We need a battery survey plane that takes off and lands vertically and cruises on its wing. We sell through dealers to surveyors and forestry crews, who work from clearings with no strip, usually one person with an estate car. Plan on 150 a year. Dealers want to list it near $8,500 without cameras, so I'd like to build it for about $5,000.

It should lift 2.5 kg, cameras included, and fly for 3 hours. Ready to fly with both cameras I'm hoping for 12 kg. Stay at 44.4 V for the dealers' chargers, and hover on 2.4 kW, which is what the usual packs stand without long cooling breaks. Keep the span under 3 m, and nothing longer than 1.4 m once it's packed. One person should rig it in ten minutes with one small hand tool at most, and there must be no way to plug a motor in at the wrong place. Expect dew, drizzle and -10 to 50 °C, and touchdowns at up to 1 m/s with full payload, sometimes one foot first.

The cameras are settled. The mapping camera looks straight down; it's 62 x 100 x 42 mm with a lens 54 mm across and 34 mm long, and has four M3 threads 46 x 80 mm apart. The stabilised video camera hangs under the belly from four M3 threads in a 28 mm square. Our own shop does milling, turning, sheet metal, printing, plastics forming, woodwork and electronics. We also have regular suppliers for castings, mouldings, extrusions, composite layup, rubber, springs and coatings, so don't feel tied to what's in the building.

The designer's answer:

## What the brief turns into

The aircraft is sized for its heaviest take-off, 15.4 kg: my estimate of 13.7 kg with both cameras, plus the rest of the 2.5 kg payload. That gives three load cases:

- Hover: 15.4 x 9.81 / 4 = 38 N per rotor.
- Full lift: 1.8 times that, 68 N per rotor.
- Touchdown at 1 m/s: 7.7 J into the legs.

## Four rotors to lift, one to cruise

| Layout | For | Against |
|---|---|---|
| Four fixed lift rotors and a nose propeller | Nothing tilts | The lift rotors are dead weight in cruise |
| Front rotors that tilt | Saves the nose drive, about 0.44 kg | To pull at 21 m/s, a hover propeller of 165 mm pitch must turn above 127 turns/s, against 78 in hover; a jammed tilt loses the aircraft |
| Tail-sitter | Fewest parts | Stands on its tail in wind, and the cameras change attitude |

I take the first. The nose propeller, 17 x 10 inches, advances 24 m/s at 95 turns/s.

Hover power settles the rotor size. At 20 inches the ideal power is 4 x 330 W; at 55% overall efficiency that is 2,400 W. With 16-inch rotors it would be 3,000 W.

The rotors stand 895 mm apart lengthwise and 990 mm across, on a front and a rear boom at each wing. Their midpoint, x 528, is where the centre of gravity belongs. The front discs clear the leading edge by 95 mm. The rear ones reach about 25 mm over the trailing edge, and pass above it.

## A wing that fits the car

A 3 m span would make each wing 1,391 mm long with its plug pins, 9 mm inside the packing limit. I choose 2.65 m, which gives 1,216 mm. Area is about 0.8 m². At 15.4 kg the wing stalls at √(2 x 151 / (1.225 x 0.8 x 1.15)) = 16.4 m/s, so cruise is 21 m/s.

Each wing slides on two carbon joiners. The main one is 25 x 22 mm. At full lift it carries at most 2 x 68 N x 424 mm, from the boom to the fuselage's side panel, = 58 N m, or 94 MPa on 614 mm³. A gust or pull-up at 21 m/s can put (21 / 16.4)² = 1.6 times the weight on the wing; that case has still to be worked out.

## Skins at $5,000

| Shells and skins | Effect |
|---|---|
| Carbon laminate | Lightest; ten pieces at about 3 hours each and $50 an hour take $1,500 |
| Injection moulded | Cheap pieces, but tools for skins 990 mm long can't be spread over 150 a year |
| Formed ASA sheet | Short cycles and simple hollow tools; the wing skins alone weigh about 1.1 kg |

The cost aim decides for ASA, and mass pays for it. The wing skins are 1.0 mm thick above and 0.8 mm below, with 0.1 mm more at the nose.

ASA grows far more than carbon. The wing shell is therefore fast to the main spar only at the boom rib, and slides along it elsewhere; the rear tube is fast at the root rib only. From the boom rib to the main spar's outer end is 625 mm: x 95e-6 x 30 K = 1.8 mm, against 2.5 mm of end room. The spanwise webs are ASA too, so that they grow with the skins.

## Materials and processes

| Pieces | Material | Process | What it asks of the shape |
|---|---|---|---|
| Fuselage shells, wing skins | ASA | Formed, routed | Halves that leave a hollow tool; 1.5° draft at the fuselage seam |
| Wing webs | ASA | Laser | Flat, halved into the ribs |
| Frames, trays, most ribs | Plywood | Laser | Flat, with tabs and slots |
| Hatches, tail, control surfaces, rings, fairings | PA12 | Powder printing | Hollow bodies need ways out for powder; no tools to pay for |
| Spars, joiners, booms | Carbon tube | Bought, cut | Standard diameters |
| Motor pods | 6061 | Milled, drilled | Pocket open from below |
| Boom saddles, ferrules, collars | 6061 | Turned; saddles also milled | Round |
| Legs | 7075-T6 | Laser, brake | Constant thickness, wide bends |
| Lids, firewall, camera plates | 6061 | Laser | Flat |

## Motors and servos against their loads

| Axis | Needs | Rated / peak |
|---|---|---|
| Lift rotors, 4 | 460 W at 78 turns/s: 0.94 N m | 1.1 / 1.7 N m |
| Cruise propeller | About 400 W at 95 turns/s: 0.67 N m | 0.8 / 1.5 N m |
| Ailerons, 2 | 270 Pa x 0.439 m x (0.05 m)² x 0.5 = 0.15 N m | 0.25 / 0.7 N m |
| Elevators, 2, and rudder | 0.06 N m each by the same sum | 0.25 / 0.7 N m |
| Gimbal, 3 | 215 g, 10 mm off balance: 0.02 N m | 0.06 / 0.12 N m |

All rotors drive directly, on two ball bearings each. At full lift a front boom, 25 x 22 mm, carries 68 N x 337 mm = 23 N m, or 37 MPa. Ailerons and elevators are worked through an arm, link and horn that form a parallelogram. The rudder stands directly on its servo.

## Landing

The front leg is one bow of 6 mm 7075, 396 mm between the feet's centres and about 13 N/mm at each foot. At 1 m/s each foot takes 3.85 J: 316 N and 24 mm of travel. The bow's middle then sees 316 x 168 / 180 = 295 MPa, against a yield near 500. A single tail leg makes the third foot. It stands almost straight under its screws and gives little, so its load when it lands first must be calculated too.

The nose propeller clears the ground by only 40 mm. If the tail leg doesn't give, the nose sinks 33 mm. That leaves 7 mm, and only while the rotors still carry the weight. With the front feet's share of the weight as well, 55 N each, the leg gives 29 mm and the nose sinks 39 mm. The 1 mm that is left is no clearance on rough ground. A taller front leg or a smaller propeller must mend this before release.

## Still pictures, dry boards

Each camera rides on four gel mounts of 2.4 N/mm. With 0.44 kg on them that is 24 Hz, so about a tenth of the rotors' 78 Hz gets through, or an eighth with the gel's damping. The mapping lens looks out through a 64 mm window.

The nose and main hatches close on 3 mm foam squeezed to 2 mm, with a gutter outside it. The camera window stays open and lets the cooling air out. Drizzle can come in at the air scoop, ahead of the cruise controller, which must become a sealed one like those in the pods.

## Rigging without mistakes

- A star knob, reached through the main hatch, draws each wing home and closes its plug.
- Both guide pins of a wing's plug lie under its contacts. At opposite corners they would let a wing plug in upside down on the wrong side, with its motors swapped. Under the contacts they land on the socket's face there and hold the wing 11 - 0.5 = 10.5 mm out, while the knob's stud reaches only 9 mm past the wing's root. One connector serves both sides, turned end for end on the left.
- Each boom goes into its saddle and is held by a hand-turned M30 collar. Its plug has a coding peg. At a wrong station the boom stands 11 mm out, and the collar's thread is only 10 mm long.
- The tail cone takes two M3 screws and one latching plug.

## Power and wiring

Two bought packs of 22.2 V and 25 Ah in series give 44.4 V and 1,110 Wh. Motors, controllers, servos, cameras, radios and plugs are bought too.

Hover takes 54 A, so 13.5 A passes each boom's 45 A plug. Each wing plug has four 40 A contacts. Looms follow the side panels, cross the wing plugs and drop into the booms.

## Building and servicing it

1. Build frames, trays and boards into a skeleton, and close the shells round it.
2. Thread the ribs on the spars, add webs, then skins.
3. Build booms and tail as units, and join everything.

The mapping camera comes out upwards once the wing knobs are off. Aileron and elevator servos sit behind screwed covers, and the rudder's comes out below on its own cover.

## Check against the brief

| Target | Verdict |
|---|---|
| 2.5 kg payload | To be tested; the lift motors have 1.8 times the hover lift at 15.4 kg |
| 3 hours | **Missed**: (1,110 x 0.85 - 120) Wh / 497 W = just over 1.6 h at full payload, estimated |
| 12 kg with cameras | **Missed**: about 13.7 kg, estimated |
| 44.4 V | Met: 2 x 22.2 V; whether the dealers' chargers take two 6S packs in series is to be asked |
| Both cameras' threads | Met: plates drilled 46 x 80 mm and 28 x 28 mm; the mapping camera's view is to be tested |
| Hover on 2.4 kW | **Missed** at 50 °C and full payload: 2,400 x √(323 / 288) = 2,540 W, estimated; at 15 °C there is no margin. It needs larger rotors or less mass |
| Span under 3 m | Met: 2.65 m |
| Packed under 1.4 m | Met: 1,216 mm |
| One small tool | Met: a 2.5 mm hex key, for the tail |
| Ten minutes, one person | To be tested |
| No motor at a wrong place | Met: at a wrong station a boom's collar can't start, and a wing upside down on the wrong side stands 10.5 mm out, 1.5 mm beyond its knob's reach. No release before each wing, tried that way, refuses to plug in |
| Dew and drizzle | To be tested, once the cruise controller is a sealed one; not for heavy rain |
| -10 to 50 °C | To be tested; the wing has its end room |
| 1 m/s touchdown | **Missed** on rough ground: the nose propeller keeps only 1 mm once the rotors stop carrying the weight, so it needs a taller front leg or a smaller propeller. The rest is to be tested; on one front foot, at about 260 N, the plywood leg frames are the weakest pieces, at 29 MPa |
| $5,000 to build | Not costed; formed skins, printed pieces without tools and bought tube serve it. Pieces, bought units and labour have to be added up for 150 a year |

The endurance is the main miss. Three hours at this weight needs 1,490 Wh for cruise alone. Two more packs would bring take-off to 19.8 kg and cut the lift reserve from 1.8 to 1.4. The model keeps the lift reserve and the cost; the 3 hours stay open until the buyer answers. Even those packs would fall short: cruise would take 497 x (19.8 / 15.4)^1.5 = 725 W and hover 3.5 kW, which leaves (2,220 x 0.85 - 175) / 725 = 2.4 h.

Two questions for the buyer:

- Is 1.6 h a flight enough, with a second pair of packs to swap in, or may the aircraft grow in mass, hover power and cost?
- Is 13.7 kg acceptable, or is carbon laminate worth its $1,500? Laminate alone can't reach 12 kg: in ASA the wing skins weigh 1.1 kg and the fuselage shells about 0.6 kg, together the whole 1.7 kg of excess. Its saving has still to be worked out.

The model below has two packs and ASA skins. Both answers must come before release, because the skins' tools and the battery bay depend on them.

design.py (build123d, millimetres) builds the pieces and their assembly, and ends with product, the parts list, where each made piece names the folder of its shop programs. Its other words: bodies: what moves as one, the first standing still; joins: how the copies of a body hold; joints: a tree, each at 0 in the pose drawn; stops: copies that meet at the end of a range; loops: pins that close a linkage; cables: drawn only; order: each copy with the way it comes from, and how far; show: about six seconds of the product at work; yearly: how many are made in a year; spec: the ratings, loads, sizes and flows of such a product; drives: what moves each axis; tools: tool points with their payload; balances: it walks, flies, swims or balances. Part 1 of 5:

FILE: design.py
"""Electric VTOL survey aircraft: four lift rotors on two booms, a nose propeller, a conventional tail.

x runs aft from the spinner's tip, y to the right wing, z up from the floor.
"""
import math
from bisect import bisect
from functools import cache

from build123d import *


BOND = 0.1  # glue line
SEAM = 0.09  # half of the glue line between two formed halves
PLY = 3
PRINT_WALL = 0.9
PILOT = 1.7  # hole for a 2.2 tapping screw
CLEAR = {2.5: 2.9, 3: 3.4, 4: 4.5, 5: 5.5}

HULL = [  # x, half width, back, belly
    (75, 38, 294, 218), (120, 58, 315, 208), (180, 79, 334, 198), (260, 98, 352, 188), (360, 108, 363, 181),
    (480, 108, 368, 180), (620, 100, 369, 180), (778, 84, 365, 186), (920, 66, 358, 199), (1060, 49, 351, 216),
    (1185, 37, 345, 241), (1320, 28, 339, 274), (1420, 21, 334, 298), (1464, 14, 329, 313)]
FULLNESS = [(75, 0), (170, 0.6), (280, 0.95), (450, 1), (780, 1), (1000, 0.75), (1200, 0.45), (1464, 0.4)]  # 0 round, 1 flat-backed
HULL_DRAFT = math.tan(math.radians(1.5))
HULL_STEP = 35
SHELL = 1.25
LINING = SHELL + BOND  # where bonded flanges begin, under the outer surface
FLANGE = LINING + 1.3
STRIP_WIDTH, STRIP, FRAME_SEAT = 16, 1, (3, 8, 4)  # the strips that back the shells' seams, and their lugs at each frame
NOSE_X, JOINT_X, CONE_X, END_X = 75, 778, 1185, 1462
THRUST_Z = 256
CONE_WALL, SPIGOT_LENGTH, SPIGOT_INSET = 1.1, 22, 3.6
LOCK_X, LOCK_SLOT = 1127, (22, 9)
KEEL_LOCK_X, KEEL_LOCK_Z, KEEL_LOCK_WAY, TONGUE = 1139.5, 245.4, 7.5, (10, 6)  # the lower lock, reached through the tail leg

# Hatches: corners of the right half (x, y, radius), hinges' y, end of the hinge deck
HATCHES = {
    "Nose": ([(150, 55, 14), (243, 85, 300), (316, 94, 300), (384, 94, 20)], 50, 422),
    "Main": ([(444, 86, 18), (590, 82, 300), (752, 69, 10)], 38, JOINT_X + 14),
    "Rear": ([(803, 59, 10), (945, 46, 5)], 23, 966)}
HATCH_GAP, HATCH_LIP, RIM_LAP = 0.6, 7, 5
# The hatches over packs and boards close on a seal. Their seams and latches lie outside it, over a gutter that runs out at its lowest corners
WEEPS, WEEP_D = {"Nose": [(157, 57)], "Main": [(464, 85.5), (742, 70)]}, 5
GUTTER, SEAL_LINE, UPSTAND = (0.3, 3.5), (4, 7), (7.8, 9)  # from and to, inward from the seam
SEAL_SEAT, SEAL_THICK, GUTTER_WALL = 3.4, 3, 1  # the seat lies under the outer surface; the hatch squeezes the seal by a third, with 9 N in all
LATCH_BAY, SUMP_Z = (44.5, 9), -13.8  # length and half width of the seal's way round the latch; the floor under it
HATCH_SWING = {"Nose": 179, "Main": 175.7, "Rear": 163.4}  # each folds back until it lies on what is behind it
HINGE_DROP, HINGE_LEAF, HINGE_SCREWS = 3.6, 1.5, [(12.5, -4), (12.5, 4)]
LATCH_BACK, LATCH_TRAVEL, BOLT_TIP, BOLT_Z, LATCH_SCREW_Y = 25, 8, -22.5, -10, 7
STRIKE_X, STRIKE_ANGLE, STRIKE_HOLE = -19.5, 30, 3.8  # the ramp on each rim that pushes the bolt back
SWITCH_X, DOME_X, DOME_D, DOME_LEAD = 404, 891, 70, (836, 18)

# Inside the fuselage
FLOOR_Z, DECK_Z, PANEL_Y, PANEL_Z = 215, 300, 70, (288, 334)
FRAME_X = {"Nose": 248, "Front leg": 289, "Rear leg": 328, "Wing": 430, "Spar": 516, "Bay": 757, "Rear": 1010}
FRAME_WIDTH, PACK_WAY, PACK_SILL, TRAY_TONGUE = 14, 77, 30, 32
BEARER_Y, BEARER_DEPTH, BEARER_TENON, BEARER_TAB, BEARER_TAB_X = 38, 17, 8, 20, (590, 715)
PACK, PACK_X, STOP_X = (110, 132, 76), (307, 418), 473.2
STRAP_WIDTH, STRAP_THICK, TRAY_HALF = 20, 1.2, 73.5
TRAY_WINDOWS = [(273, 22), (310, 24), (350, 28), (389, 32), (418, 14), (447, 32)]  # x, length
CAMERA_X, CAMERA_WINDOW, DAMPER_PITCH, CAMERA_PITCH = 652, 64, (48, 110), (46, 80)  # the window also lets the cooling air out
CAMERA, LENS = (62, 100, 42), (54, 34)
# Camera (0.44 kg) and gimbal (0.43 kg) each ride on four gel mounts of 2.4 N/mm, at 24 Hz; the autopilot (45 g) on four foam pads of 0.3 N/mm, at 26 Hz.
# The rotors turn at 78 Hz and the cruise propeller at 95 Hz, so about an eighth of their shaking gets through
DAMPED_PLATE = 1.5  # under the camera, and over the gimbal
DAMPER_D, DAMPER_H, DAMPER_GEL, DAMPER_STUD, DAMPER_THREAD, SWAY, PAD = 11, BEARER_DEPTH, (10, 10), 8, 5, 3, 8
POWER_X, POWER_BOARD, POWER_HOLES, SPACER_H = 473, (72, 112), (62, 102), 5
PILOT_X, PILOT_BOARD, PILOT_HOLES, CASE_H = 712, (58, 82), (50, 74), 7
BOARD, STATUS_LAMP = 1.6, (-4.5, 17.6)
POWER_PLUGS = {"battery": (-15, 0), "right wing": (-11, 44), "left wing": (-11, -44), "cruise": (-14, -26), "servos": (28, 24), "autopilot": (28, 0), "payload": (28, -24)}
BATTERY_PITCH, BATTERY_REACH, XT90_PITCH, XT60_PITCH = 14, 24, 11, 7.2
PILOT_PLUGS = {"power": (-23.5, 0), "servos": (-23.5, 14), "switch": (-23.5, 25), "cruise": (-23.5, -14), "USB": (-23.5, -25), "right wing": (-9, 33), "receiver": (10, 33),
               "left wing": (-9, -33), "telemetry": (10, -33), "tail": (23.5, 0), "satellite": (23.5, 20), "payload": (23.5, -20)}
ESC_X, CRUISE_ESC, LIFT_ESC, ESC_FINS, ESC_SCREW_X = 213, (66, 36, 16), (52, 34, 9), (38, 30, 5), 23
RADIO_X, RADIO_Y = 584, 50.5  # the camera's lens passes between the radios on its way out
GIMBAL_X, GIMBAL_Z, GIMBAL_PITCH, GIMBAL_POST = 540, 125, 28, 8
GIMBAL_PLATE, GIMBAL_MOUNTS = [(521.5, 33, 4), (534, 33, 4), (556, 22.5, 10), (575.5, 22.5, 4)], [(528, 28), (570, 17)]  # the right half
GIMBAL_SHELF, GIMBAL_TAB_X = (579, 45), 550  # its rear edge and half width
AERIAL_X, AERIAL_Y, AERIAL_SEAT = 741, 50, 2
SMA_D, SMA_PITCH, SMA_HOLE, SMA_NUT, SMA_WASHER = 6.35, 25.4 / 36, 6.5, (8, 2), (10, 0.5)  # SMA bulkhead, 1/4-36 UNS, with its own nut and washer
PAYLOAD_X = 590

LEG_X, LEG_THICK, LEG_RADIUS, LEG_TOP, LEG_PAD = 310, 6, 36, 177, 1.5
LEG_HALF = [(60, LEG_TOP - LEG_THICK / 2), (198, 29), (198, 0)]
LEG_LINE = [(-y, z) for y, z in LEG_HALF[::-1]] + LEG_HALF  # one bow, from foot to foot
LEG_WIDTHS = [(17, 30), (24, 40), (36, 40), (43, 30), (195, 15)]  # y, width; it is widest at the screws
LEG_SCREWS = (24, 60)
LEG_PLINTH = [(272, 14, 8), (294, 46, 8), (326, 46, 8), (372, 14, 8)]
LEG_FLANGE, LEG_CHEEK, LEG_WEB, LEG_WEB_Z = 6, 2, 3, 210  # the leg block, inside the belly
LEG_FRAMES, LEG_FRAME_TOP, LEG_FRAME_WAY = ("Front leg", "Rear leg"), 300, [(62, FLOOR_Z, 0), (62, FLOOR_Z + 2.5, 0), (67, FLOOR_Z + 4.5, 5), (69, 236, 20), (94, 270, 0)]  # y, z, radius
TAIL_LEG_X, TAIL_LEG_Z, TAIL_LEG_SLOPE, TAIL_FOOT, TAIL_LEG_WIDTH = 1105, 217, 12, 72, (20, 11)
TAIL_LEG_THICK, TAIL_LEG_RADIUS, TAIL_SCREWS = 4, 22.5, (26, 45)
TAIL_PLINTH = [(1106, 10, 5), (1155, 10, 5)]
HOOP_X, HOOP_WIDTH, HOOP_DEPTH, CRADLE_Z = 1098, 14, 8, 262  # the tail leg block's hoop and cradle
SCOOP_PLAN = [(97, 16, 5), (136, 16, 5)]

WING_X, WING_Z, INCIDENCE = 430, 315, 3
ROOT_Y, TIP_Y, ROOT_CHORD, TIP_CHORD = 120, 1110, 331, 295
WING_THICK, WING_CAMBER, EDGE = 0.115, 0.02, 0.45  # EDGE: half of the trailing edge's thickness
SKIN, NOSE_SWELL = {1: 1, -1: 0.8}, 0.1  # upper and lower; the sheet is least drawn at the nose
RIB_BOND, LAND_BOND, NOSE_LAND, WEB_LAND = 0.4, 0.15, 35, 50  # the skins rest on each rib's nose and on each web's outer end; elsewhere glue takes up the sheet's scatter
TIP = [  # y, leading edge, trailing edge, rise; the tip is a piece of its own, glued on flush
    (TIP_Y, 0, TIP_CHORD, 0), (1150, 2, 293, 0), (1190, 9, 291, 0), (1226, 24, 287, 0), (1257, 48, 281, 0), (1281, 80, 274, 1),
    (1298, 118, 268, 3), (1310, 160, 263, 6), (1319, 203, 259, 9), (1325, 242, 256, 12)]
FLARE = [(78, 58, 14, 1.6), (88, 46, 12, 1.5), (97, 34, 10, 1.37), (104, 22, 7, 1.23), (110, 10, 4, 1.1), (115, 3, 1, 1.03), (ROOT_Y, 0, 0, 1)]  # y, ahead, behind, swell
SPAR_X, REAR_SPAR_X, SPAR_Z, WING_SCREW_X, PLUG_X = 98, 215, 5.5, 186, 146
MAIN_SLEEVE, MAIN_TUBE, REAR_SLEEVE, REAR_TUBE = 27, 25, 14, 12  # roll-wrapped carbon tube
MAIN_JOINER_Y, REAR_JOINER_Y, REAR_SLEEVE_Y, SPAR_END_Y = 380, 270, 330, 1120
END_ROOM, SLEEVE_FLOAT = 2, 0.5  # at each end of a joiner; each way round the rear sleeve, which is bonded with both joiners in
# Skins, webs and ribs are one shell. It is fast to the main spar at the boom rib only, and slides on the carbon tubes everywhere else as it warms
GROWTH = 2.5  # end room for 35 K each way
WING_SCREW, KNOB, KNOB_HUB, KNOB_WASHER = 60, (25, 16), (12, 8), (15, 5.3, 1)  # star knob to DIN 6336 on a washer to ISO 7093
KNOB_RING, KNOB_GROOVE = 5, (7.4, 2.1)  # O-ring 5 x 1.5 that drags on its stud, so that it can't shake out
# The wing's plug sits on a shoulder in the root rib. Its socket floats 1 each way, against 0.86 of glue lines, prints and the joiners' play; the guide pins gather 2
PLUG, PLUG_FLANGE, PLUG_GAP, PLUG_FLOAT = (44, 12, 16), (2, 1.5), 0.5, 1
# Both pins lie under the contacts: a wing turned over on the wrong side stands on them, 10.5 out, where its screw is 1.5 too short
PLUG_CONTACTS, PLUG_GUIDES, PLUG_GUIDE = (-17, -10, 10, 17), [(-13.5, -4.6), (13.5, -4.6)], (4, 11, 1.4)  # a guide's diameter, length and taper
PLUG_SCREWS, PLUG_EAR, PLUG_SEAT, FLOAT_BUSH = 54, (9.6, 2), 5, (3.6, 2.2, 7.6, 0.6)  # a bush's shank and head
AILERON_Y, AILERON_CHORD, AILERON_NOSE, AILERON_Z, AILERON_HORN_Y, SKIN_SHORT = 668, 50, 6.4, 3.3, 814, {1: 5.5, -1: 7}
RIB_Y = {"Inner": 300, "Aileron": AILERON_Y - PLY / 2, "Servo": 771, "Hinge": 890, "Outer": 1090}
ROOT_RIB, BOOM_RIB, TIP_SPIGOT, RIB_RIM, AILERON_SPAR_X, SERVO_LEAD_X = 10, 48, 10, 1.3, -9, 203.5
WEB, WEB_RIM, WEB_POST = 1, 5, 8  # webs that hold both skins between the ribs
WEB_X = {"Inner": {"nose": 55, "main": 117, "middle": 176, "rear": 246}, "Outer": {"nose": 55, "main": 117, "middle": 168}}
NOSE_STRIP, NOSE_STRIP_AT = (7, 5), (4.7, -0.2)  # the tube behind the skins' nose seam
PITOT_Y, PITOT_Z, PITOT_X, MAST_X = -1076, 268, 406, 468

# Booms
BOOM_Y, BOOM_Z, ROTOR_X = 495, 299, (81, 976)
BOOM_D, BOOM_BORE = 25, 22
SOCKET_D, SOCKET_DEPTH = 24.5, 44.5
RING_CORD, RING_GROOVE, RING_Z = 1.5, (27.4, 2.15), 8  # O-ring 25 x 1.5 that keeps the collar from shaking loose
BOOM_PLUG, BOOM_SOCKET, BOOM_PEG = 7, 10, 11.5  # a wrong boom stands on its peg, too far out for the collar's thread
BOOM_CODES = (0, 90, 180, 270)  # each station has one of the plug's four keyways on the key pin, and one of the socket's four holes on its screw
BOOM_FLANGE, BOOM_SLEEVE_BORE = (22, 2), 15.4  # of the plug
SOCKET_FLOAT, SOCKET_HOLE = 0.25, (3.3, 4.4)  # the socket floats 0.25 and 1.9 degrees each way, against 0.1 and 1 degree of play; the peg gathers 1.2
SADDLE_D, SADDLE_X, SADDLE_RELIEF, SADDLE_FLANGE = 30, (418, 766), 13.5, (32, 2.5)
SADDLE_SLEEVE, SADDLE_WAIST, SADDLE_BORE, WAIST_X, WAIST_RUN = 28, 26, 23, (595, 720), 4  # let into the wing
SADDLE_WEB, SADDLE_PASSAGE, SADDLE_HOLE_X, SADDLE_HOLE, SADDLE_OVAL = 20, 12, 572, (26, 12), (61, 14.5)  # solid each side of the main spar
COLLAR_PITCH, COLLAR_THREAD, COLLAR_D, COLLAR_LENGTH, COLLAR_GRIP, COLLAR_NECK, COLLAR_BORE = 1.5, 10, 36, 35, 22, 30, 25.4
FERRULE_SPIGOT, FERRULE_FLANGE, FERRULE_FLANGE_D, FERRULE_STEM, FERRULE_BORE, FERRULE_PLAY = 32, 4, 28, 36, 19, 0.08
KEY_D, KEY_LENGTH, KEY_HOLE, KEY_X, KEY_SLOT, KEY_FLARE = 3, 6, 2.97, 12, (3.1, 14.5), 1.5  # the key enters before the collar's thread can
CLOCK_X, CLOCK_HOLE = 10, 3.05  # a pin near each end of a boom carries the key's angle to the pod
POD_PLAN = [(-30, 30, 8), (23, 30, 8), (33, 17.5, 0)]
POD_Z, POD_WALL, POD_NOSE_WALL, POD_ROOF, POD_NECK, POD_END, POD_SEAT = (-14, 11), 1.4, 3, 2, 28, 75, 40
BAND_D, BAND_WIDTH, LUG_WIDTH, LUG_Z, LUG_X, CLAMP_Z, SLIT = 31, 10, 14, -23, (50, 70), -18.5, 2.5
POD_PASSAGE, POD_PASSAGE_Z, POD_VENT, POD_LEADS, LID_THREAD = 18, -1.5, 12, 10, 9
LID, LID_SCREWS = 1.5, [(x, y) for x in (-25, 19) for y in (-25, 25)]

# Motors: bell diameter, height, stator diameter, stack, screw circle, thread, bearing (bore, outside, width), poles
LIFT_MOTOR = dict(d=58, h=32, stator=52, stack=16, circle=25, thread=3, bearing=(6, 15, 5), poles=22)
CRUISE_MOTOR = dict(d=54, h=40, stator=43, stack=20, circle=30, thread=4, bearing=(8, 16, 5), poles=14)
MOTOR_BASE, MOTOR_VENTS, FIREWALL, FIREWALL_CIRCLE, FIREWALL_VENT = 4.5, 40, 3, 65, (16, 10)
LIFT_HUB, PROP_SCREWS, CRUISE_HUB, CRUISE_SHAFT = 5, 12, 11, 20
LIFT_BLADE = [(8, 17, 3.6, 0), (22, 23, 3.8, 4), (42, 36, 4, 17), (72, 45, 4, 19), (115, 42, 3.4, 13), (165, 33, 2.6, 9), (210, 23, 1.8, 7), (240, 15, 1.2, 6), (254, 7, 0.8, 6)]  # radius, chord, thickness, angle
CRUISE_BLADE = [(6, 15, 8, 0), (20, 16, 8, 20), (45, 27, 6, 38), (80, 37, 5, 28), (120, 35, 4, 19), (160, 27, 2.8, 14), (195, 17, 1.8, 12), (216, 8, 1, 11)]
ROTOR_ANGLES, CRUISE_ANGLE = (10, -49, -34, 54), 28
SPINNER_D, SPINNER_LENGTH, SPINNER_THREAD, SPINNER_DEPTH, SPINNER_BAR, SPINNER_BAR_Z = 16, 21, 8, 13, 2.5, 16

# Tail
TAIL_Z, TAIL_EDGE_X, TAIL_THICK, STUB_Y = 325, 1466, 0.11, 42
TAILPLANE = [(0, 1277, 0), (120, 1301, 0), (240, 1325, 0), (300, 1337, 0), (340, 1346, 0), (366, 1358, 1), (384, 1381, 3), (396, 1415, 6), (403, 1452, 9)]  # y, leading edge, rise
ELEVATOR_Y, ELEVATOR_CHORD, ELEVATOR_HORN_Y, TAIL_NOSE, COVE_LIP = (90, 340), 42, 205, 4.6, 3.2
TAIL_TUBE_X, TAIL_TUBE_D, TAIL_TUBE_Y, TONGUE_X = 1345, 8, 150, 1385
FIN = [  # z, leading edge, trailing edge
    (330, 1196, 1474), (346, 1226, 1476), (366, 1257, 1480), (392, 1278, 1484), (440, 1299, 1492), (500, 1325, 1502),
    (560, 1350, 1511), (590, 1363, 1516), (606, 1372, 1518), (615, 1383, 1519), (619, 1398, 1520)]
FIN_THICK, RUDDER_X, RUDDER_Z, RUDDER_SWEEP, RUDDER_CHORD = 0.095, 1431, (344, 571), 9.5, 45
FIN_SPAR_X, FIN_SPAR_LENGTH, FIN_SOCKET_Z = 1318, 200, 323
LAMP_AT, LAMP, LAMP_STUB = (1507, -1, 597), (10, 28, 2.2), (-2.5, -11)  # on the left of the fin's tip
FIN_DUCT_X = 45  # behind the fin's spar
STOCK_Z, STOCK_D, STOCK_HEX, STOCK_GRIP = 332.5, 8, 6, 16  # the rudder stands on its servo's output
MOUNT_X, MOUNT_PLINTH, MOUNT_PLATE, MOUNT_SCREWS = 1415, 3.5, (68, 22, 1.6), 59  # that servo's cover, under the tail cone
TAIL_PLUG, TAIL_PLUG_X = (13, 20, 8), 1166

# Servos and links
SERVO_LUGS, SERVO_LUG_Z, ARM, ARM_THICK = (-10.5, 26.5), -18.5, 16, 2
LINK, WIRE, WIRE_BEND, LINK_Z, LINK_LEG = 62, 2.5, 3.5, 4.6, 4
HINGE_ROD, HORN_SLOT, HINGE_BUSH, LUG_HOLE, PIN_PLAY = 3, (10, 18), (4.5, 3), 3.15, 0.03
BAY, COVER, COVER_THICK, COVER_SCREWS = (-18, 35, -35, 9), (-22, 39, -39, 13), 0.8, [(-14, -29), (31, 5)]

X, Y, Z = Vector(1, 0, 0), Vector(0, 1, 0), Vector(0, 0, 1)
CUT, KEEP = Mode.SUBTRACT, Mode.INTERSECT
UP = (Align.CENTER, Align.CENTER, Align.MIN)


# ---------------------------------------------------------------- plain geometry

def at(origin, z=Z, x=None):
    return Location(Plane(origin, x_dir=x, z_dir=z))


def twin(place):
    """The same place on the aircraft's other side."""
    plane = Plane(place)
    origin, x, z = (Vector(v.X, -v.Y, v.Z) for v in (plane.origin, plane.x_dir, plane.z_dir))
    return at(origin, z, x)


def pair(*places):
    """Right side first, then left."""
    return [*places, *map(twin, places)]


def handed(*places):
    """As pair, for a piece that is turned over on the left side."""
    return [*places, *(twin(place) * Rot(180, 0, 0) for place in places)]


def spot(place, x=0, y=0, z=0):
    return (place * Pos(x, y, z)).position


def way(place, direction):
    return spot(place, *direction) - place.position


def grid(pitch_x, pitch_y, x=0):
    return [(x + i * pitch_x / 2, j * pitch_y / 2) for i in (-1, 1) for j in (-1, 1)]


def ring_of(diameter, first=0, count=4):
    turns = [math.radians(first + 360 * k / count) for k in range(count)]
    return [(diameter / 2 * math.cos(t), diameter / 2 * math.sin(t)) for t in turns]


def block(x0, x1, y0, y1, z0, z1):
    return Solid.make_box(x1 - x0, y1 - y0, z1 - z0, Plane((x0, y0, z0)))


def slab(x0, x1, z0=0):
    return block(x0, x1, -200, 200, z0, 500)


def rod(diameter, start, direction, length):
    return Solid.make_cylinder(diameter / 2, length, Plane(start, z_dir=direction))


def whole(half):
    """A symmetric outline from the corners of its right half."""
    return [(x, -y, r) for x, y, r in half] + half[::-1]


def outline(corners, grow=0):
    """A face through anticlockwise corners (x, y, radius), moved outward by grow."""
    points, ends = [Vector(c[0], c[1]) for c in corners], []
    for k, corner in enumerate(corners):
        a, b = (points[k] - points[k - 1]).normalized(), (points[(k + 1) % len(points)] - points[k]).normalized()
        turn = math.atan2(a.cross(b).Z, a.dot(b))
        out = (a + b).cross(Z).normalized()
        point = points[k] + out * (grow / math.cos(turn / 2))
        radius = max(corner[2] + grow * math.copysign(1, turn), 0.5) if len(corner) > 2 and corner[2] else 0
        reach = radius * abs(math.tan(turn / 2))
        ends.append((point - a * reach, a, point + b * reach))
    edges = []
    for k, (start, heading, end) in enumerate(ends):
        edges.append(Edge.make_line(ends[k - 1][2], start))
        if (end - start).length > 1e-6:
            edges.append(Edge.make_tangent_arc(start, heading, end))
    return Face(Wire(edges))


def prism(face, z0, z1):
    return Solid.extrude(face.moved(Pos(0, 0, z0)), Z * (z1 - z0))


def fair(rows):
    """A natural cubic spline through rows (x, values...), as a function of x."""
    xs, count = [r[0] for r in rows], len(rows)
    steps = [b - a for a, b in zip(xs, xs[1:])]
    columns = []
    for values in list(zip(*rows))[1:]:
        lean, rest, bends = [0] * count, [0] * count, [0] * count
        for i in range(1, count - 1):
            pivot = 2 * (steps[i - 1] + steps[i]) - steps[i - 1] * lean[i - 1]
            kink = (values[i + 1] - values[i]) / steps[i] - (values[i] - values[i - 1]) / steps[i - 1]
            lean[i], rest[i] = steps[i] / pivot, (6 * kink - steps[i - 1] * rest[i - 1]) / pivot
        for i in range(count - 2, 0, -1):
            bends[i] = rest[i] - lean[i] * bends[i + 1]
        columns.append((values, bends))

    def value(x):
        i = min(max(bisect(xs, x) - 1, 0), count - 2)
        b = (x - xs[i]) / steps[i]
        a = 1 - b
        return [a * v[i] + b * v[i + 1] + ((a ** 3 - a) * m[i] + (b ** 3 - b) * m[i + 1]) * steps[i] ** 2 / 6 for v, m in columns]
    return value


def even(rows, count):
    """Rows at even steps, on curves that pass through the given ones and never overshoot them."""
    steps = [math.dist(a[:2], b[:2]) for a, b in zip(rows, rows[1:])]
    rates = [[(v - u) / h for u, v in zip(a, b)] for a, b, h in zip(rows, rows[1:], steps)]
    slopes = [rates[0], *([2 * p * q / (p + q) if p * q > 0 else 0 for p, q in zip(a, b)] for a, b in zip(rates, rates[1:])), rates[-1]]
    out = []
    for i in range(count):
        s, k = i * sum(steps) / (count - 1), 0
        while k < len(steps) - 1 and s > steps[k]:
            s, k = s - steps[k], k + 1
        t, h = s / steps[k], steps[k]
        out.append([(1 + 2 * t) * (1 - t) ** 2 * a + t * (1 - t) ** 2 * h * p + t * t * (3 - 2 * t) * b + t * t * (t - 1) * h * q
                    for a, b, p, q in zip(rows[k], rows[k + 1], slopes[k], slopes[k + 1])])
    return out


def spline(points, ends=None):
    return Edge.make_spline(points, ends, parameters=list(range(len(points))), scale=False)


def closed(edge, *corners):
    """An edge closed by straight lines through corners."""
    points = [edge @ 1, *corners, edge @ 0]
    return Wire([edge, *(Edge.make_line(a, b) for a, b in zip(points, points[1:]))])


def other_hand(part):
    with BuildPart() as mirrored:
        add(part.mirror(Plane.XZ))
    return mirrored.part


# ---------------------------------------------------------------- the fuselage's surface

hull_row, fullness = fair(HULL), fair(FULLNESS)


def hull_point(x, turn, inset=0):
    """(y, z) on the right half at station x; turn runs from 0 on the back to pi on the belly."""
    def outer(x, turn):
        (half, back, belly), full = hull_row(x), max(fullness(x)[0], 0)
        widest = belly + (back - belly) * (0.5 + 0.1 * full)
        power, high = (2 + 1.4 * full, back - widest) if math.cos(turn) > 0 else (2 + 0.7 * full, widest - belly)
        reach = (abs(math.sin(turn)) ** power + abs(math.cos(turn)) ** power) ** (-1 / power)
        y = half * reach * math.sin(turn)
        return y, widest + (high - HULL_DRAFT * y) * reach * math.cos(turn)
    (y, z), (y0, z0), (y1, z1) = outer(x, turn), outer(x, turn - 1e-4), outer(x, turn + 1e-4)
    run = math.hypot(y1 - y0, z1 - z0)
    ny, nz = (z0 - z1) / run, (y1 - y0) / run
    ya, za = outer(x + 0.01, turn)
    depth = inset * math.hypot(1, ((ya - y) * ny + (za - z) * nz) / 0.01)
    return y - ny * depth, z - nz * depth


def hull_height(x, y=0, side=1):
    """Height of the back (side 1) or the belly (side -1) above (x, y)."""
    low, high = 0, math.pi / 2
    for _ in range(30):
        turn = (low + high) / 2
        point = hull_point(x, turn if side > 0 else math.pi - turn)
        low, high = (turn, high) if point[0] < abs(y) else (low, turn)
    return point[1]


def hull_section(x, inset, half=False):
    points = [Vector(x, *hull_point(x, math.pi * k / 16, inset)) for k in range(17)]
    for k in (0, -1):
        points[k] = Vector(x, 0, points[k].Z)
    out, back = Vector(0, 1, -HULL_DRAFT), Vector(0, -1, -HULL_DRAFT)
    right = spline(points, [out * points[1].Y, back * points[-2].Y])
    if half:  # runs on past the seam, with its draft
        return closed(right, points[-1] + back * 8, points[0] - out * 8)
    return Wire([right, right.mirror(Plane.XZ)])


@cache
def hull(inset, x0, x1, half=False):
    """The fuselage between two stations, inset below its outer surface."""
    first, last = (x0 - NOSE_X) // HULL_STEP, -((NOSE_X - x1) // HULL_STEP)
    stations = [NOSE_X + HULL_STEP * k for k in range(int(first), int(last) + 1)]
    stations = [max(stations[0] - HULL_STEP, NOSE_X - 15), *stations, min(stations[-1] + HULL_STEP, END_X + 10)]
    stations = sorted({min(x, END_X + 10) for x in stations})
    return Solid.make_loft([hull_section(x, inset, half) for x in stations])


def hull_face(x, inset):
    """A cross section, to be sketched on Plane.YZ."""
    return Plane.YZ.to_local_coords(Face(hull_section(x, inset).moved(Pos(-x, 0, 0))))


def on_belly(x, sunk):
    """A screw's seat in the fuselage's belly."""
    slope = (hull_row(x + 1)[2] - hull_row(x - 1)[2]) / 2
    return at((x, 0, hull_row(x)[2]), (slope, 0, -1), (1, 0, slope)) * Pos(0, 0, -sunk)


def on_back(x, lift=0.3):
    """A seat on the fuselage's back, lying along it."""
    slope = (hull_row(x + 1)[1] - hull_row(x - 1)[1]) / 2
    return at((x, 0, hull_row(x)[1] + lift), (-slope, 0, 1), (1, 0, slope))


# ---------------------------------------------------------------- aerofoils

def foil_height(x, chord, side, thick=WING_THICK, camber=WING_CAMBER):
    """NACA four-digit thickness on a parabolic camber line."""
    u = x / chord
    half = 5 * thick * (0.2969 * math.sqrt(u) - 0.126 * u - 0.3516 * u ** 2 + 0.2843 * u ** 3 - 0.1036 * u ** 4)
    return chord * (side * half + 4 * camber * u * (1 - u)) + side * EDGE * u


def foil_points(chord, side, inset=0, end=None, **shape):
    """(x, z) from the nose to end along the upper (1) or lower (-1) surface; inset is a size, or a function of x and side."""
    inside = inset if callable(inset) else lambda x, side: inset
    points = [(inside(0, side), 0)]
    for k in range(1, 15):
        x = (end or chord) * (1 - math.cos(math.pi * k / 28))
        z, depth = foil_height(x, chord, side, **shape), inside(x, side)
        lean = math.atan2(foil_height(x + 1e-4, chord, side, **shape) - z, 1e-4)
        points.append((x + side * depth * math.sin(lean) * (k < 14), z - side * depth * math.cos(lean)))
    return points


def foil(y, lead, chord, rise=0, inset=0, end=None, **shape):
    upper, lower = (foil_points(chord, side, inset, end, **shape) for side in (1, -1))
    return closed(spline([Vector(lead + x, y, rise + z) for x, z in upper[::-1] + lower[1:]]))


def chord_at(y):
    return ROOT_CHORD + (TIP_CHORD - ROOT_CHORD) * (y - ROOT_Y) / (TIP_Y - ROOT_Y)


def hinge_at(y):
    return chord_at(y) - AILERON_CHORD


def half_wing(side, inset, overrun):
    """All that lies within the upper or lower skin, and 8 past the chord plane."""
    wires = []
    for y in (ROOT_Y - overrun, TIP_Y + overrun):
        points = [Vector(x, y, z) for x, z in foil_points(chord_at(y), side, inset)]
        edge = spline(points, [Z * points[1].Z, points[-1] - points[-2]])
        wires.append(closed(edge, Vector(points[-1].X + 0.5, y, -8 * side), Vector(points[0].X - 0.5, y, -8 * side)))
    return Solid.make_loft(wires, ruled=True)


def skin_depth(x, side):
    return SKIN[side] + NOSE_SWELL * (x < NOSE_LAND)


def under_skin(x, y, side):
    """Height of the inside of the upper (1) or lower (-1) skin."""
    z, ahead = (foil_height(x + step, chord_at(y), side) for step in (0, 0.01))
    return z - side * skin_depth(x, side) * math.hypot(1, (ahead - z) / 0.01)


def rib_face(y, end, rim=0):
    """A rib's outline, or the inside of its rim, to be sketched on Plane.XZ."""
    def inset(x, side):
        return skin_depth(x, side) + (LAND_BOND if 0 < x < NOSE_LAND else RIB_BOND) + rim
    return Plane.XZ.to_local_coords(Face(foil(0, 0, chord_at(y), inset=inset, end=end)))


def rib_window(y, x0, x1, margin):
    chord = chord_at(y)
    low, high = ([foil_height(x, chord, side) - side * margin for x in (x0, x1)] for side in (-1, 1))
    return outline([(x0, low[0], 3), (x1, low[1], 3), (x1, high[1], 3), (x0, high[0], 3)])


def under_wing(x, y):
    """The point on the wing's underside at y, x behind its leading edge."""
    return spot(WING, x, y, foil_height(x, chord_at(abs(y)), -1))


# ---------------------------------------------------------------- frames of reference

WING = Location((WING_X, 0, WING_Z), (0, INCIDENCE, 0))
AILERON_SKEW = math.degrees(math.atan2(ROOT_CHORD - TIP_CHORD, TIP_Y - ROOT_Y))
AILERON_IN_WING = Location((hinge_at(AILERON_HORN_Y), AILERON_HORN_Y, AILERON_Z), (0, 0, AILERON_SKEW))  # y along the hinge
AILERON = WING * AILERON_IN_WING
AILERON_SERVO = Pos(-math.sqrt(LINK ** 2 - AILERON_Z ** 2), 0, -AILERON_Z)
TAIL = Pos(0, 0, TAIL_Z)
ELEVATOR_IN_TAIL = Pos(TAIL_EDGE_X - ELEVATOR_CHORD, ELEVATOR_HORN_Y, 0)
ELEVATOR = TAIL * ELEVATOR_IN_TAIL
ELEVATOR_SERVO = Pos(-LINK, 0, 0)
RUDDER_TAN = math.tan(math.radians(RUDDER_SWEEP))
RUDDER = Location((RUDDER_X - (RUDDER_Z[0] - STOCK_Z) * RUDDER_TAN, 0, STOCK_Z), (0, RUDDER_SWEEP, 0))  # z along the hinge
RUDDER_SERVO = RUDDER * Rot(0, 0, 180)
MOUNT = on_belly(MOUNT_X, -MOUNT_PLINTH)
FIN_SPAR = Location((FIN_SPAR_X, 0, FIN_SOCKET_Z), (0, RUDDER_SWEEP, 0))
TAIL_LAMP = at(LAMP_AT, -Y, way(RUDDER, X))
ALONG_HINGE = at((0, 0, 0), Y, X)
TAIL_LEG = Location((TAIL_LEG_X, 0, TAIL_LEG_Z), (0, -TAIL_LEG_SLOPE, 0))
NOSE = at((NOSE_X - FIREWALL, 0, THRUST_Z), -X, Z)
GIMBAL = Pos(GIMBAL_X, 0, GIMBAL_Z)
SADDLE = Pos(0, BOOM_Y, BOOM_Z)
SPAR_IN_SADDLE = spot(SADDLE.inverse() * WING, SPAR_X, BOOM_Y, SPAR_Z)
PODS = [Location((x, y, BOOM_Z), (0, 0, turn)) for x, turn in zip(ROTOR_X, (0, 180)) for y in (BOOM_Y, -BOOM_Y)]
SOCKETS = [at((x, y, BOOM_Z), out, Z) for x, out in zip(SADDLE_X, (-X, X)) for y in (BOOM_Y, -BOOM_Y)]


def cover_seat(depth, slope):
    return Location((0, 0, -depth), (0, -slope, 0))


AILERON_COVER, ELEVATOR_COVER = cover_seat(7.35, 3.6), cover_seat(7, 1)


def hinge_line(hatch):
    x = HATCHES[hatch][0][-1][0]
    return Pos(x, 0, max(hull_row(x + step)[1] for step in (-19, 0, 19)) + HINGE_DROP)


def latch_seat(hatch):
    return on_back(HATCHES[hatch][0][0][0] + LATCH_BACK)


def hatch_opening(hatch, grow=0):
    """The opening in the shells: the hatch and the deck that carries its hinges."""
    corners, hinge_y, deck_x = HATCHES[hatch]
    return outline(whole([*corners, (corners[-1][0], hinge_y + 11, 5), (deck_x, hinge_y + 11, 5)]), grow)


# ---------------------------------------------------------------- fuselage shells

def disc(x, y, diameter):
    return Face(Wire.make_circle(diameter / 2, Plane((x, y, 0))))


def oblong(x, y, length, width, radius):
    return outline([(x + i * length / 2, y + j * width / 2, radius) for i, j in ((-1, -1), (1, -1), (1, 1), (-1, 1))])


def side_holes():
    """(x, z, diameter) under the root fairing: wing screw, main sleeve, cables, rear sleeve."""
    holes = [(WING_SCREW_X, 13), (SPAR_X, MAIN_SLEEVE), (PLUG_X, PLUG[2] + 2), (REAR_SPAR_X, REAR_SLEEVE)]
    return [(spot(WING, x, 0, SPAR_Z).X, spot(WING, x, 0, SPAR_Z).Z, d + 2 * BOND) for x, d in holes]


def side_openings():
    screw, main, (x, z, d), rear = side_holes()
    return [disc(*screw), disc(*main), oblong(x, z, PLUG[0], d, 6), disc(*rear)]


def post_holes():
    """The gimbal's posts sway freely in these."""
    return [disc(x, y, GIMBAL_POST + 2 * SWAY) for x, y in grid(GIMBAL_PITCH, GIMBAL_PITCH, GIMBAL_X)]


def shell_openings(section):
    """What is routed out of a right shell, seen from above: in its back, and in its belly."""
    if section == "Front":
        return [hatch_opening("Nose"), hatch_opening("Main")], [
            outline(whole(SCOOP_PLAN)), outline(whole(LEG_PLINTH)), disc(CAMERA_X, 0, CAMERA_WINDOW), disc(AERIAL_X, AERIAL_Y, 12), disc(GIMBAL_X, 0, 10),
            *(face for face in post_holes() if face.center().Y > 0)]
    return [hatch_opening("Rear"), oblong(LOCK_X, 0, *LOCK_SLOT, 4.2)], [outline(whole(TAIL_PLINTH))]


SHELL_X = {"Front": (NOSE_X, JOINT_X), "Rear": (JOINT_X, CONE_X)}


def shell_half(section):
    (x0, x1), (back, belly) = SHELL_X[section], shell_openings(section)
    with BuildPart() as shell:
        add(hull(0, x0, x1, True))
        add(block(x0 + BOND, x1 - BOND, SEAM, 200, 0, 500), mode=KEEP)
        add(hull(SHELL, x0, x1, True), mode=CUT)
        add([prism(face, 285, 400) for face in back], mode=CUT)
        add([prism(face, 150, 250) for face in belly], mode=CUT)
        if section == "Front":
            add([Plane.XZ * prism(face, -120, -60) for face in side_openings()], mode=CUT)
    return shell.part


@cache
def make_right_front_shell():
    return shell_half("Front")


@cache
def make_right_rear_shell():
    return shell_half("Rear")


def make_left_front_shell():
    return other_hand(make_right_front_shell())


def make_left_rear_shell():
    return other_hand(make_right_rear_shell())


def lining(region, x0, x1, outer=LINING, inner=FLANGE):
    """A flange that lies against the inside of the shells, within a region."""
    with BuildPart() as flange:
        add(hull(outer, x0, x1))
        add(region, mode=KEEP)
        add(hull(inner, x0, x1), mode=CUT)
    return flange.part


def make_nose_ring():
    seat, span = NOSE * Pos(0, 0, -FIREWALL), (NOSE_X, NOSE_X + 35)
    with BuildPart() as ring:
        add(hull(LINING, *span))
        add(slab(NOSE_X, NOSE_X + 14), mode=KEEP)
        with BuildSketch(Plane(seat)):
            Circle(FIREWALL_CIRCLE / 2 - 4.5)
        extrude(amount=-14, mode=CUT)
        with BuildSketch(Plane(seat).offset(-3)):
            Circle(FIREWALL_CIRCLE / 2 + 2.5)
            with Locations(*ring_of(FIREWALL_CIRCLE, 45)):
                Circle(5.5, mode=CUT)
        extrude(amount=-12, mode=CUT)
        with Locations(*[seat * Pos(x, y) for x, y in ring_of(FIREWALL_CIRCLE, 45)]):
            Hole(2, 8)
        add(lining(block(NOSE_X + 12, hatch_span("Nose")[0] - 0.3, -STRIP_WIDTH / 2, STRIP_WIDTH / 2, THRUST_Z, 400), NOSE_X, NOSE_X + 70, inner=LINING + STRIP))  # backs the seam
    return ring.part


def seam_strip(x0, x1, side, *rings, bond=BOND):
    """Backs the shells' seam along the back (side 1) or the belly (side -1); each frame that it meets stands between two lugs."""
    (z0, z1), (length, width, height) = sorted((THRUST_Z, THRUST_Z + side * 150)), FRAME_SEAT
    lugs = [x for frame in FRAME_X.values() for x in (frame - BOND - length / 2, frame + PLY + BOND + length / 2) if x0 < x < x1]
    with BuildPart() as region:
        add([block(x0, x1, -STRIP_WIDTH / 2, STRIP_WIDTH / 2, z0, z1), *(prism(face, z0, z1) for face in rings)])
    with BuildPart() as band:
        add(lining(region.part, x0, x1, SHELL + bond, SHELL + bond + STRIP))
        with Locations(*[(x, 0, hull_height(x, 0, side) - side * (SHELL + bond + STRIP / 2 + height / 2)) for x in lugs]):
            Box(length, width, height)
    return band.part


def make_nose_keel():
    return seam_strip(SCOOP_PLAN[-1][0] + 5.3, LEG_PLINTH[0][0] - LEG_FLANGE - 0.3, -1)


def make_main_keel():
    with BuildPart() as keel:
        add(seam_strip(LEG_PLINTH[-1][0] + LEG_FLANGE + 0.3, FRAME_X["Bay"] - BOND, -1, disc(CAMERA_X, 0, CAMERA_WINDOW + 12)))
        add([prism(face, 150, 250) for face in (disc(CAMERA_X, 0, CAMERA_WINDOW), disc(GIMBAL_X, 0, 10), *post_holes())], mode=CUT)
    return keel.part


def make_rear_keel():
    return seam_strip(JOINT_X + 12.3, HOOP_X - 0.3, -1)


def make_spine_strip():
    return seam_strip(hatch_span("Rear")[1] + 0.3, HOOP_X - 0.3, 1, bond=0.18)  # the sheet is hardly drawn here, and stays thick


def make_firewall():
    with BuildPart() as firewall:
        with BuildSketch():
            Circle(HULL[0][1])
            Circle(6, mode=CUT)
            with Locations(*ring_of(FIREWALL_CIRCLE, 45)):
                Circle(CLEAR[3] / 2, mode=CUT)
            with Locations(*ring_of(CRUISE_MOTOR["circle"])):
                Circle(CLEAR[4] / 2, mode=CUT)
            with PolarLocations(MOTOR_VENTS / 2, 4, 45):
                SlotOverall(*FIREWALL_VENT, rotation=90, mode=CUT)  # cooling air and the motor's leads
        extrude(amount=-FIREWALL)
    return firewall.part


def make_joint_ring():
    with BuildPart() as ring:
        add(lining(block(JOINT_X - 12, JOINT_X + 12, -200, 200, 0, 332), JOINT_X - 12, JOINT_X + 12, inner=LINING + 2))
        with BuildSketch(Plane.YZ.offset(JOINT_X - 1)):
            add(hull_face(JOINT_X, LINING + 0.6))
            with Locations((0, 381)):
                Rectangle(300, 100, mode=CUT)  # the main hatch's rim lies here
            add(hull_face(JOINT_X, 4))
            add(hull_face(JOINT_X, FRAME_WIDTH), mode=CUT)
        extrude(amount=2)
    return ring.part


def make_tail_ring():
    with BuildPart() as ring:
        add(hull(LINING, CONE_X - SPIGOT_LENGTH, CONE_X))
        add(slab(CONE_X - SPIGOT_LENGTH, CONE_X - BOND), mode=KEEP)
        with BuildSketch(Plane.YZ.offset(CONE_X)):
            add(hull_face(CONE_X, SPIGOT_INSET - 0.2))
        extrude(amount=-SPIGOT_LENGTH - 1, mode=CUT)
    return ring.part


def make_leg_block():
    """Its cheeks are bonded between the two leg frames, which take the bow's load and roll into the shells in shear."""
    plan, span = whole(LEG_PLINTH), (LEG_PLINTH[0][0] - LEG_FLANGE, LEG_PLINTH[-1][0] + LEG_FLANGE)
    screws, half, face = grid(*LEG_SCREWS, LEG_X), LEG_PLINTH[1][1], LEG_TOP + LEG_PAD
    front, rear = FRAME_X["Front leg"] + PLY + BOND, FRAME_X["Rear leg"] - BOND
    with BuildPart() as cheeks:
        add([block(x, x + LEG_CHEEK, -half, half, face + 1, FLOOR_Z - BOND) for x in (front, rear - LEG_CHEEK)])
        add([block(front, rear, y - LEG_WEB / 2, y + LEG_WEB / 2, face + 1, LEG_WEB_Z) for _, y in screws[:2]])
        add(prism(outline(plan, -1), face, FLOOR_Z), mode=KEEP)
    with BuildPart() as part:
        add(lining(prism(outline(plan, LEG_FLANGE), 150, 230), *span))
        with BuildSketch(Plane.XY.offset(face)):
            add(outline(plan, -0.2))
        extrude(amount=19.5)
        with BuildSketch(Plane.XY.offset(face + 1.6)):
            add(outline(plan, -1.8))
        extrude(amount=30, mode=CUT)
        for name in LEG_FRAMES:  # each frame stands in a slot
            with BuildSketch(Plane.YZ.offset(FRAME_X[name] - BOND)):
                add(frame_face(name, FLANGE - LINING))
            extrude(amount=PLY + 2 * BOND, mode=CUT)
        add(cheeks.part)
        add([rod(11, (x, y, LEG_TOP), Z, 15) for x, y in screws])  # the bow bears on these posts only, and flexes freely between them
        with Locations(*[at((x, y, LEG_TOP), -Z) for x, y in screws]):
            Hole(2.5, 12)
    return part.part


def make_tail_leg_block():
    plan, span = whole(TAIL_PLINTH), (HOOP_X, CONE_X - SPIGOT_LENGTH - 0.3)
    hoop, gusset, sill = HOOP_X + HOOP_WIDTH - 4, TAIL_PLINTH[-1][0] - 7, KEEL_LOCK_Z - 2
    with BuildPart() as part:
        with BuildSketch(Plane.XY.offset(200)):
            add(outline(plan, -0.2))
        extrude(amount=60)
        add(TAIL_LEG * block(-20, 80, -20, 20, 0, 15), mode=KEEP)
        add(lining(slab(*span) - slab(HOOP_X + HOOP_WIDTH, CONE_X, CRADLE_Z), *span))  # bonded all round, so that the leg's side load goes into the shells in shear
        with BuildSketch(Plane.YZ.offset(hoop - 1)):
            add(hull_face(hoop, LINING + 0.6))
            add(hull_face(hoop, HOOP_DEPTH) & oblong(0, sill + 100, 200, 200, 0), mode=CUT)
        extrude(amount=2)
        with BuildSketch(Plane.YZ.offset(gusset - 1)):
            add(hull_face(gusset, LINING + 0.6))
            add(outline([(-9, sill), (9, sill), (40, CRADLE_Z), (60, 400), (-60, 400), (-40, CRADLE_Z)]), mode=CUT)
        extrude(amount=2)
        add(rod(11, (KEEL_LOCK_X, 0, KEEL_LOCK_Z), -Z, 12))  # seat of the tail cone's lower tongue
        add([rod(CLEAR[3], (KEEL_LOCK_X, 0, KEEL_LOCK_Z), -Z, 5), rod(6.2, (KEEL_LOCK_X, 0, KEEL_LOCK_Z - 4), -Z, 30)], mode=CUT)
        with Locations(*[TAIL_LEG * at((x, 0, 0), -Z) for x in TAIL_SCREWS]):
            Hole(2.5, 11)
    return part.part


def make_air_scoop():
    plan, (x0, x1) = whole(SCOOP_PLAN), (SCOOP_PLAN[0][0], SCOOP_PLAN[-1][0])
    with BuildPart() as scoop:
        with BuildSketch(Plane.XZ):
            add(outline([(x0 - 1, 203), (x0 + 18, 201, 20), (x1 + 1, 204), (x1 + 1, 213), (x0 - 1, 222)]))
        extrude(amount=20, both=True)
        add(prism(outline(plan, -0.2), 190, 230), mode=KEEP)
        add(lining(prism(outline(plan, 5), 190, 240), x0 - 5, x1 + 5))
        with BuildSketch(Plane.XZ):
            add(outline([(x0 - 2, 204.4), (x0 + 18, 202.4, 20), (x1 - 3, 204.9), (x1 - 3, 235), (x0 + 4, 235), (x0 + 4, 211), (x0 - 2, 211)]))
        extrude(amount=11, both=True, mode=CUT)
    return scoop.part


def strip(line, thick, radius):
    """The side of a strip that is bent along a centre line."""
    points = [Vector(*p) for p in line]
    heads = [(b - a).normalized() for a, b in zip(points, points[1:])]
    sides = []
    for hand in (1, -1):
        corners = []
        for k, point in enumerate(points):
            a, b = heads[max(k - 1, 0)], heads[min(k, len(heads) - 1)]
            out = (a + b).cross(Z).normalized()
            corner = point + out * (hand * thick / 2 / out.dot(a.cross(Z)))
            corners.append((corner.X, corner.Y, 0 if a is b else radius + thick * (a.cross(b).Z * hand > 0)))
        sides.append(corners)
    return outline(sides[0] + sides[1][::-1])


def leg_plan():
    """The bow, seen from above."""
    right = [*LEG_WIDTHS, (LEG_HALF[-1][0] + LEG_THICK, LEG_WIDTHS[-1][1])]
    edge = [(width / 2, -y) for y, width in right[::-1]] + [(width / 2, y) for y, width in right]
    return outline(edge + [(-x, y) for x, y in edge[::-1]])


def make_front_leg():
    with BuildPart() as leg:
        with BuildSketch(Plane.YZ):
            add(strip(LEG_LINE, LEG_THICK, LEG_RADIUS))
        extrude(amount=max(width for _, width in LEG_WIDTHS), both=True)
        add(prism(leg_plan(), -1, LEG_TOP + 1), mode=KEEP)
        with Locations(*[(x, y, LEG_TOP) for x, y in grid(*LEG_SCREWS)]):
            Hole(CLEAR[4] / 2, 2 * LEG_THICK)
    return leg.part


def tail_leg_line():
    end, slope = spot(TAIL_LEG, TAIL_FOOT, 0, -TAIL_LEG_THICK / 2), math.radians(TAIL_LEG_SLOPE)
    return [(end.X, end.Z), (TAIL_LEG_X, end.Z - (end.X - TAIL_LEG_X) * math.tan(slope)), (TAIL_LEG_X, 0)]


TAIL_TAPER_Z = 185
KEY_WAY_X = round((KEEL_LOCK_X - spot(TAIL_LEG, 0, 0, -TAIL_LEG_THICK / 2).X) / math.cos(math.radians(TAIL_LEG_SLOPE)), 1)


def make_tail_leg():
    top, foot = (w / 2 for w in TAIL_LEG_WIDTH)
    with BuildPart() as leg:
        with BuildSketch(Plane.XZ):
            add(strip(tail_leg_line(), TAIL_LEG_THICK, TAIL_LEG_RADIUS))
        extrude(amount=top, both=True)
        with BuildSketch(Plane.YZ.offset(TAIL_LEG_X)):
            Polygon((foot, 0), (top + 1, 0), (top + 1, TAIL_TAPER_Z), (top, TAIL_TAPER_Z), align=None)
            mirror(about=Plane.YZ)
        extrude(amount=TAIL_LEG_THICK, both=True, mode=CUT)
        with Locations(*[TAIL_LEG * Pos(x, 0, 0) for x in TAIL_SCREWS]):
            Hole(CLEAR[4] / 2, TAIL_LEG_THICK + 1)
        with Locations(TAIL_LEG * Pos(KEY_WAY_X, 0, 0)):
            Hole(KEEL_LOCK_WAY / 2, TAIL_LEG_THICK + 1)  # the lower lock's screw passes here
    return leg.part


# ---------------------------------------------------------------- hatches

def hatch_span(hatch):
    corners, _, deck_x = HATCHES[hatch]
    return corners[0][0] - RIM_LAP, deck_x + RIM_LAP


def hinge_seats(hatch):
    return [hinge_line(hatch) * Pos(0, side * HATCHES[hatch][1], 0) for side in (1, -1)]

def hinge_screws(hatch, side, z=HINGE_LEAF - HINGE_DROP):
    """Places of the screws in the fixed leaves (side 1) or in those on the hatch (side -1)."""
    return [seat * Pos(side * x, y, z) for seat in hinge_seats(hatch) for x, y in HINGE_SCREWS]


def latch_screws(hatch, z=1.5):
    return [latch_seat(hatch) * Pos(0, side * LATCH_SCREW_Y, z) for side in (1, -1)]


def pads(hatch, shapes):
    """Level seats that rise from the middle of the skin."""
    with BuildPart() as seats:
        add(shapes)
        add(hull(SHELL / 2, *hatch_span(hatch)), mode=CUT)
    return seats.part


def hinge_pads(hatch, side):
    x0, x1 = sorted((side * (HATCH_GAP + 0.3), side * 19))
    return [seat * block(x0, x1, -9, 9, -14, -HINGE_DROP) for seat in hinge_seats(hatch)]


NEXT_HATCH = {"Nose": "Main", "Main": "Rear"}


def hatch_cover(hatch):
    latch, screws = latch_seat(hatch), hinge_screws(hatch, -1, -HINGE_DROP)
    with BuildPart() as cover:
        add(lining(prism(outline(whole(HATCHES[hatch][0]), -HATCH_GAP), 285, 400), *hatch_span(hatch), 0, SHELL))
        add(pads(hatch, hinge_pads(hatch, -1) + [on_back(DOME_X) * rod(DOME_D - 8, (0, 0, 0), -Z, 9)] * (hatch == "Rear")))
        if hatch in NEXT_HATCH:  # thicker where it meets the next hatch's knob
            rest = 2 * hinge_line(hatch).position.X - spot(latch_seat(NEXT_HATCH[hatch]), -LATCH_TRAVEL / 2).X
            add(lining(prism(disc(rest, 0, 36), 330, 400), *hatch_span(hatch), SHELL / 2, FLANGE))
        add([place * rod(6, (0, 0, -0.2), -Z, 6.8) for place in screws])
        add(latch * block(-16, 16.5, -11, 11, -6.5, 0))
        add(latch * block(-13.3, 14.7, -3.8, 3.8, -12, 1), mode=CUT)
        with Locations(*screws, *latch_screws(hatch, 0)):
            Hole(PILOT / 2, 5.7)
        if hatch == "Rear":
            with Locations((*DOME_LEAD, 370)):
                Hole(3, 20)
        else:
            add([rod(WEEP_D, (x, side * y, 285), Z, 100) for x, y in WEEPS[hatch] for side in (1, -1)], mode=CUT)  # the gutter runs out here
    return cover.part


def dry_side(hatch, inward):
    """What lies so far inside the seam, and behind the latch."""
    corners, (length, half) = HATCHES[hatch][0], LATCH_BAY
    return outline(whole([(corners[0][0] + length, half, 1), (corners[0][0], half, 10), *corners]), -inward)


def gutter(hatch):
    """A rim's channel: gutter, the seal's seat and an upstand. Along the front it is as deep as the sump under the latch, which it drains."""
    span, seam, latch = hatch_span(hatch), whole(HATCHES[hatch][0]), latch_seat(hatch)

    def between(outer, inner):
        return prism(outline(seam, -outer) - dry_side(hatch, inner), 290, 400)

    def sump(wall):
        return between(GUTTER[0] - wall, GUTTER[1] + wall) & latch * block(-LATCH_BACK - 10, LATCH_BAY[0], -120, 120, SUMP_Z - wall, 20)
    with BuildPart() as channel:
        add(lining(prism(hatch_opening(hatch, RIM_LAP) - dry_side(hatch, UPSTAND[1]), 290, 400), *span, inner=SEAL_SEAT + GUTTER_WALL))
        add(hull(SEAL_SEAT, *span) - prism(outline(seam, GUTTER_WALL), 280, 410), mode=CUT)
        add(sump(GUTTER_WALL - 0.1) & hull(SEAL_SEAT + GUTTER_WALL / 2, *span))
        add(between(GUTTER[0], UPSTAND[0]) - hull(SEAL_SEAT, *span), mode=CUT)
        add(sump(0), mode=CUT)
    return channel.part


def hatch_seal(hatch):
    """Drawn at its free thickness."""
    band = dry_side(hatch, SEAL_LINE[0]) - dry_side(hatch, SEAL_LINE[1])
    return lining(prism(band, 290, 400), *hatch_span(hatch), SEAL_SEAT - BOND - SEAL_THICK, SEAL_SEAT - BOND)


def hatch_rim(hatch):
    corners, hinge_y, deck_x = HATCHES[hatch]
    span, edge, latch, screws = hatch_span(hatch), corners[-1][0], latch_seat(hatch), hinge_screws(hatch, 1, -HINGE_DROP)
    end, lip = JOINT_X - 0.3 if hatch == "Main" else deck_x - 0.15, BOLT_Z + STRIKE_HOLE / 2 + 0.9
    deck = outline([(edge, -hinge_y - 10.85), (end, -hinge_y - 10.85, 5 * (hatch != "Main")), (end, hinge_y + 10.85, 5 * (hatch != "Main")), (edge, hinge_y + 10.85)])
    with BuildPart() as keeper:
        add(latch * block(-LATCH_BACK - 3, STRIKE_X, -6, 6, SUMP_Z - 0.5, 0))
        add(hull(LINING + 0.6, *span), mode=KEEP)
    with BuildPart() as rim:
        add(gutter(hatch) if hatch in WEEPS else lining(prism(hatch_opening(hatch, RIM_LAP) - outline(whole(corners), -HATCH_LIP), 290, 400), *span))
        if hatch == "Main":
            add(slab(JOINT_X + 8, JOINT_X + 40), mode=CUT)
        add(lining(prism(deck, 300, 400), *span, 0, LINING + 0.6))
        add(pads(hatch, hinge_pads(hatch, 1) + [on_back(SWITCH_X) * block(-14, 14, -14, 14, -5, 0)] * (hatch == "Nose")))
        add([place * rod(6, (0, 0, -0.2), -Z, 6.8) for place in screws])
        add(keeper.part)
        add(latch * rod(STRIKE_HOLE, (BOLT_TIP - 1.5, 0, BOLT_Z), X, 8), mode=CUT)
        with BuildSketch(Plane(latch * Plane.XZ.location)):
            add(outline([(STRIKE_X, lip), (STRIKE_X + 5, lip), (STRIKE_X + 5, 0), (STRIKE_X + lip * math.tan(math.radians(STRIKE_ANGLE)), 0)]))
        extrude(amount=2.5, both=True, mode=CUT)
        with Locations(*screws):
            Hole(PILOT / 2, 5.7)
        if hatch == "Nose":
            with Locations(on_back(SWITCH_X)):
                Hole(6.05, 10)
    return rim.part


def make_nose_hatch():
    return hatch_cover("Nose")


def make_main_hatch():
    return hatch_cover("Main")


def make_rear_hatch():
    return hatch_cover("Rear")


def make_nose_rim():
    return hatch_rim("Nose")


def make_main_rim():
    return hatch_rim("Main")


def make_rear_rim():
    return hatch_rim("Rear")


def make_tail_lock():
    seat = on_back(LOCK_X, 0.1)
    with BuildPart() as lock:
        with BuildSketch(Plane(seat)):
            add(oblong(0, 0, *LOCK_SLOT, 4.2).moved(Pos()))
            offset(amount=1.5)
        extrude(amount=1.2)
        with BuildSketch(Plane.XY.offset(TONGUE_Z)):
            add(oblong(LOCK_X, 0, LOCK_SLOT[0] - 0.4, LOCK_SLOT[1] - 0.4, 4))
        extrude(amount=seat.position.Z + 0.6 - TONGUE_Z)
        with Locations((LOCK_X, 0, TONGUE_Z + 4)):
            Cylinder(3.1, 10, align=UP, mode=CUT)
            Hole(CLEAR[3] / 2, 5)
    return lock.part


TONGUE_Z = math.floor(hull_row(CONE_X)[1] - SPIGOT_INSET - 0.5)


# ---------------------------------------------------------------- frames and trays

def frame_face(name, inset=0):
    """The smaller of the fuselage's sections at a frame's two faces."""
    x = FRAME_X[name]
    return hull_face(x if hull_row(x)[0] < hull_row(x + PLY)[0] else x + PLY, LINING + 0.05 + inset)


def strip_notch(name, side=-1):
    """Where a seam's strip passes a frame."""
    edge = side * (min(side * hull_height(FRAME_X[name] + step, STRIP_WIDTH / 2, side) for step in (0, PLY)) - LINING - STRIP - 0.25)
    return oblong(0, edge + side * 10, STRIP_WIDTH + 0.4, 20, 0)
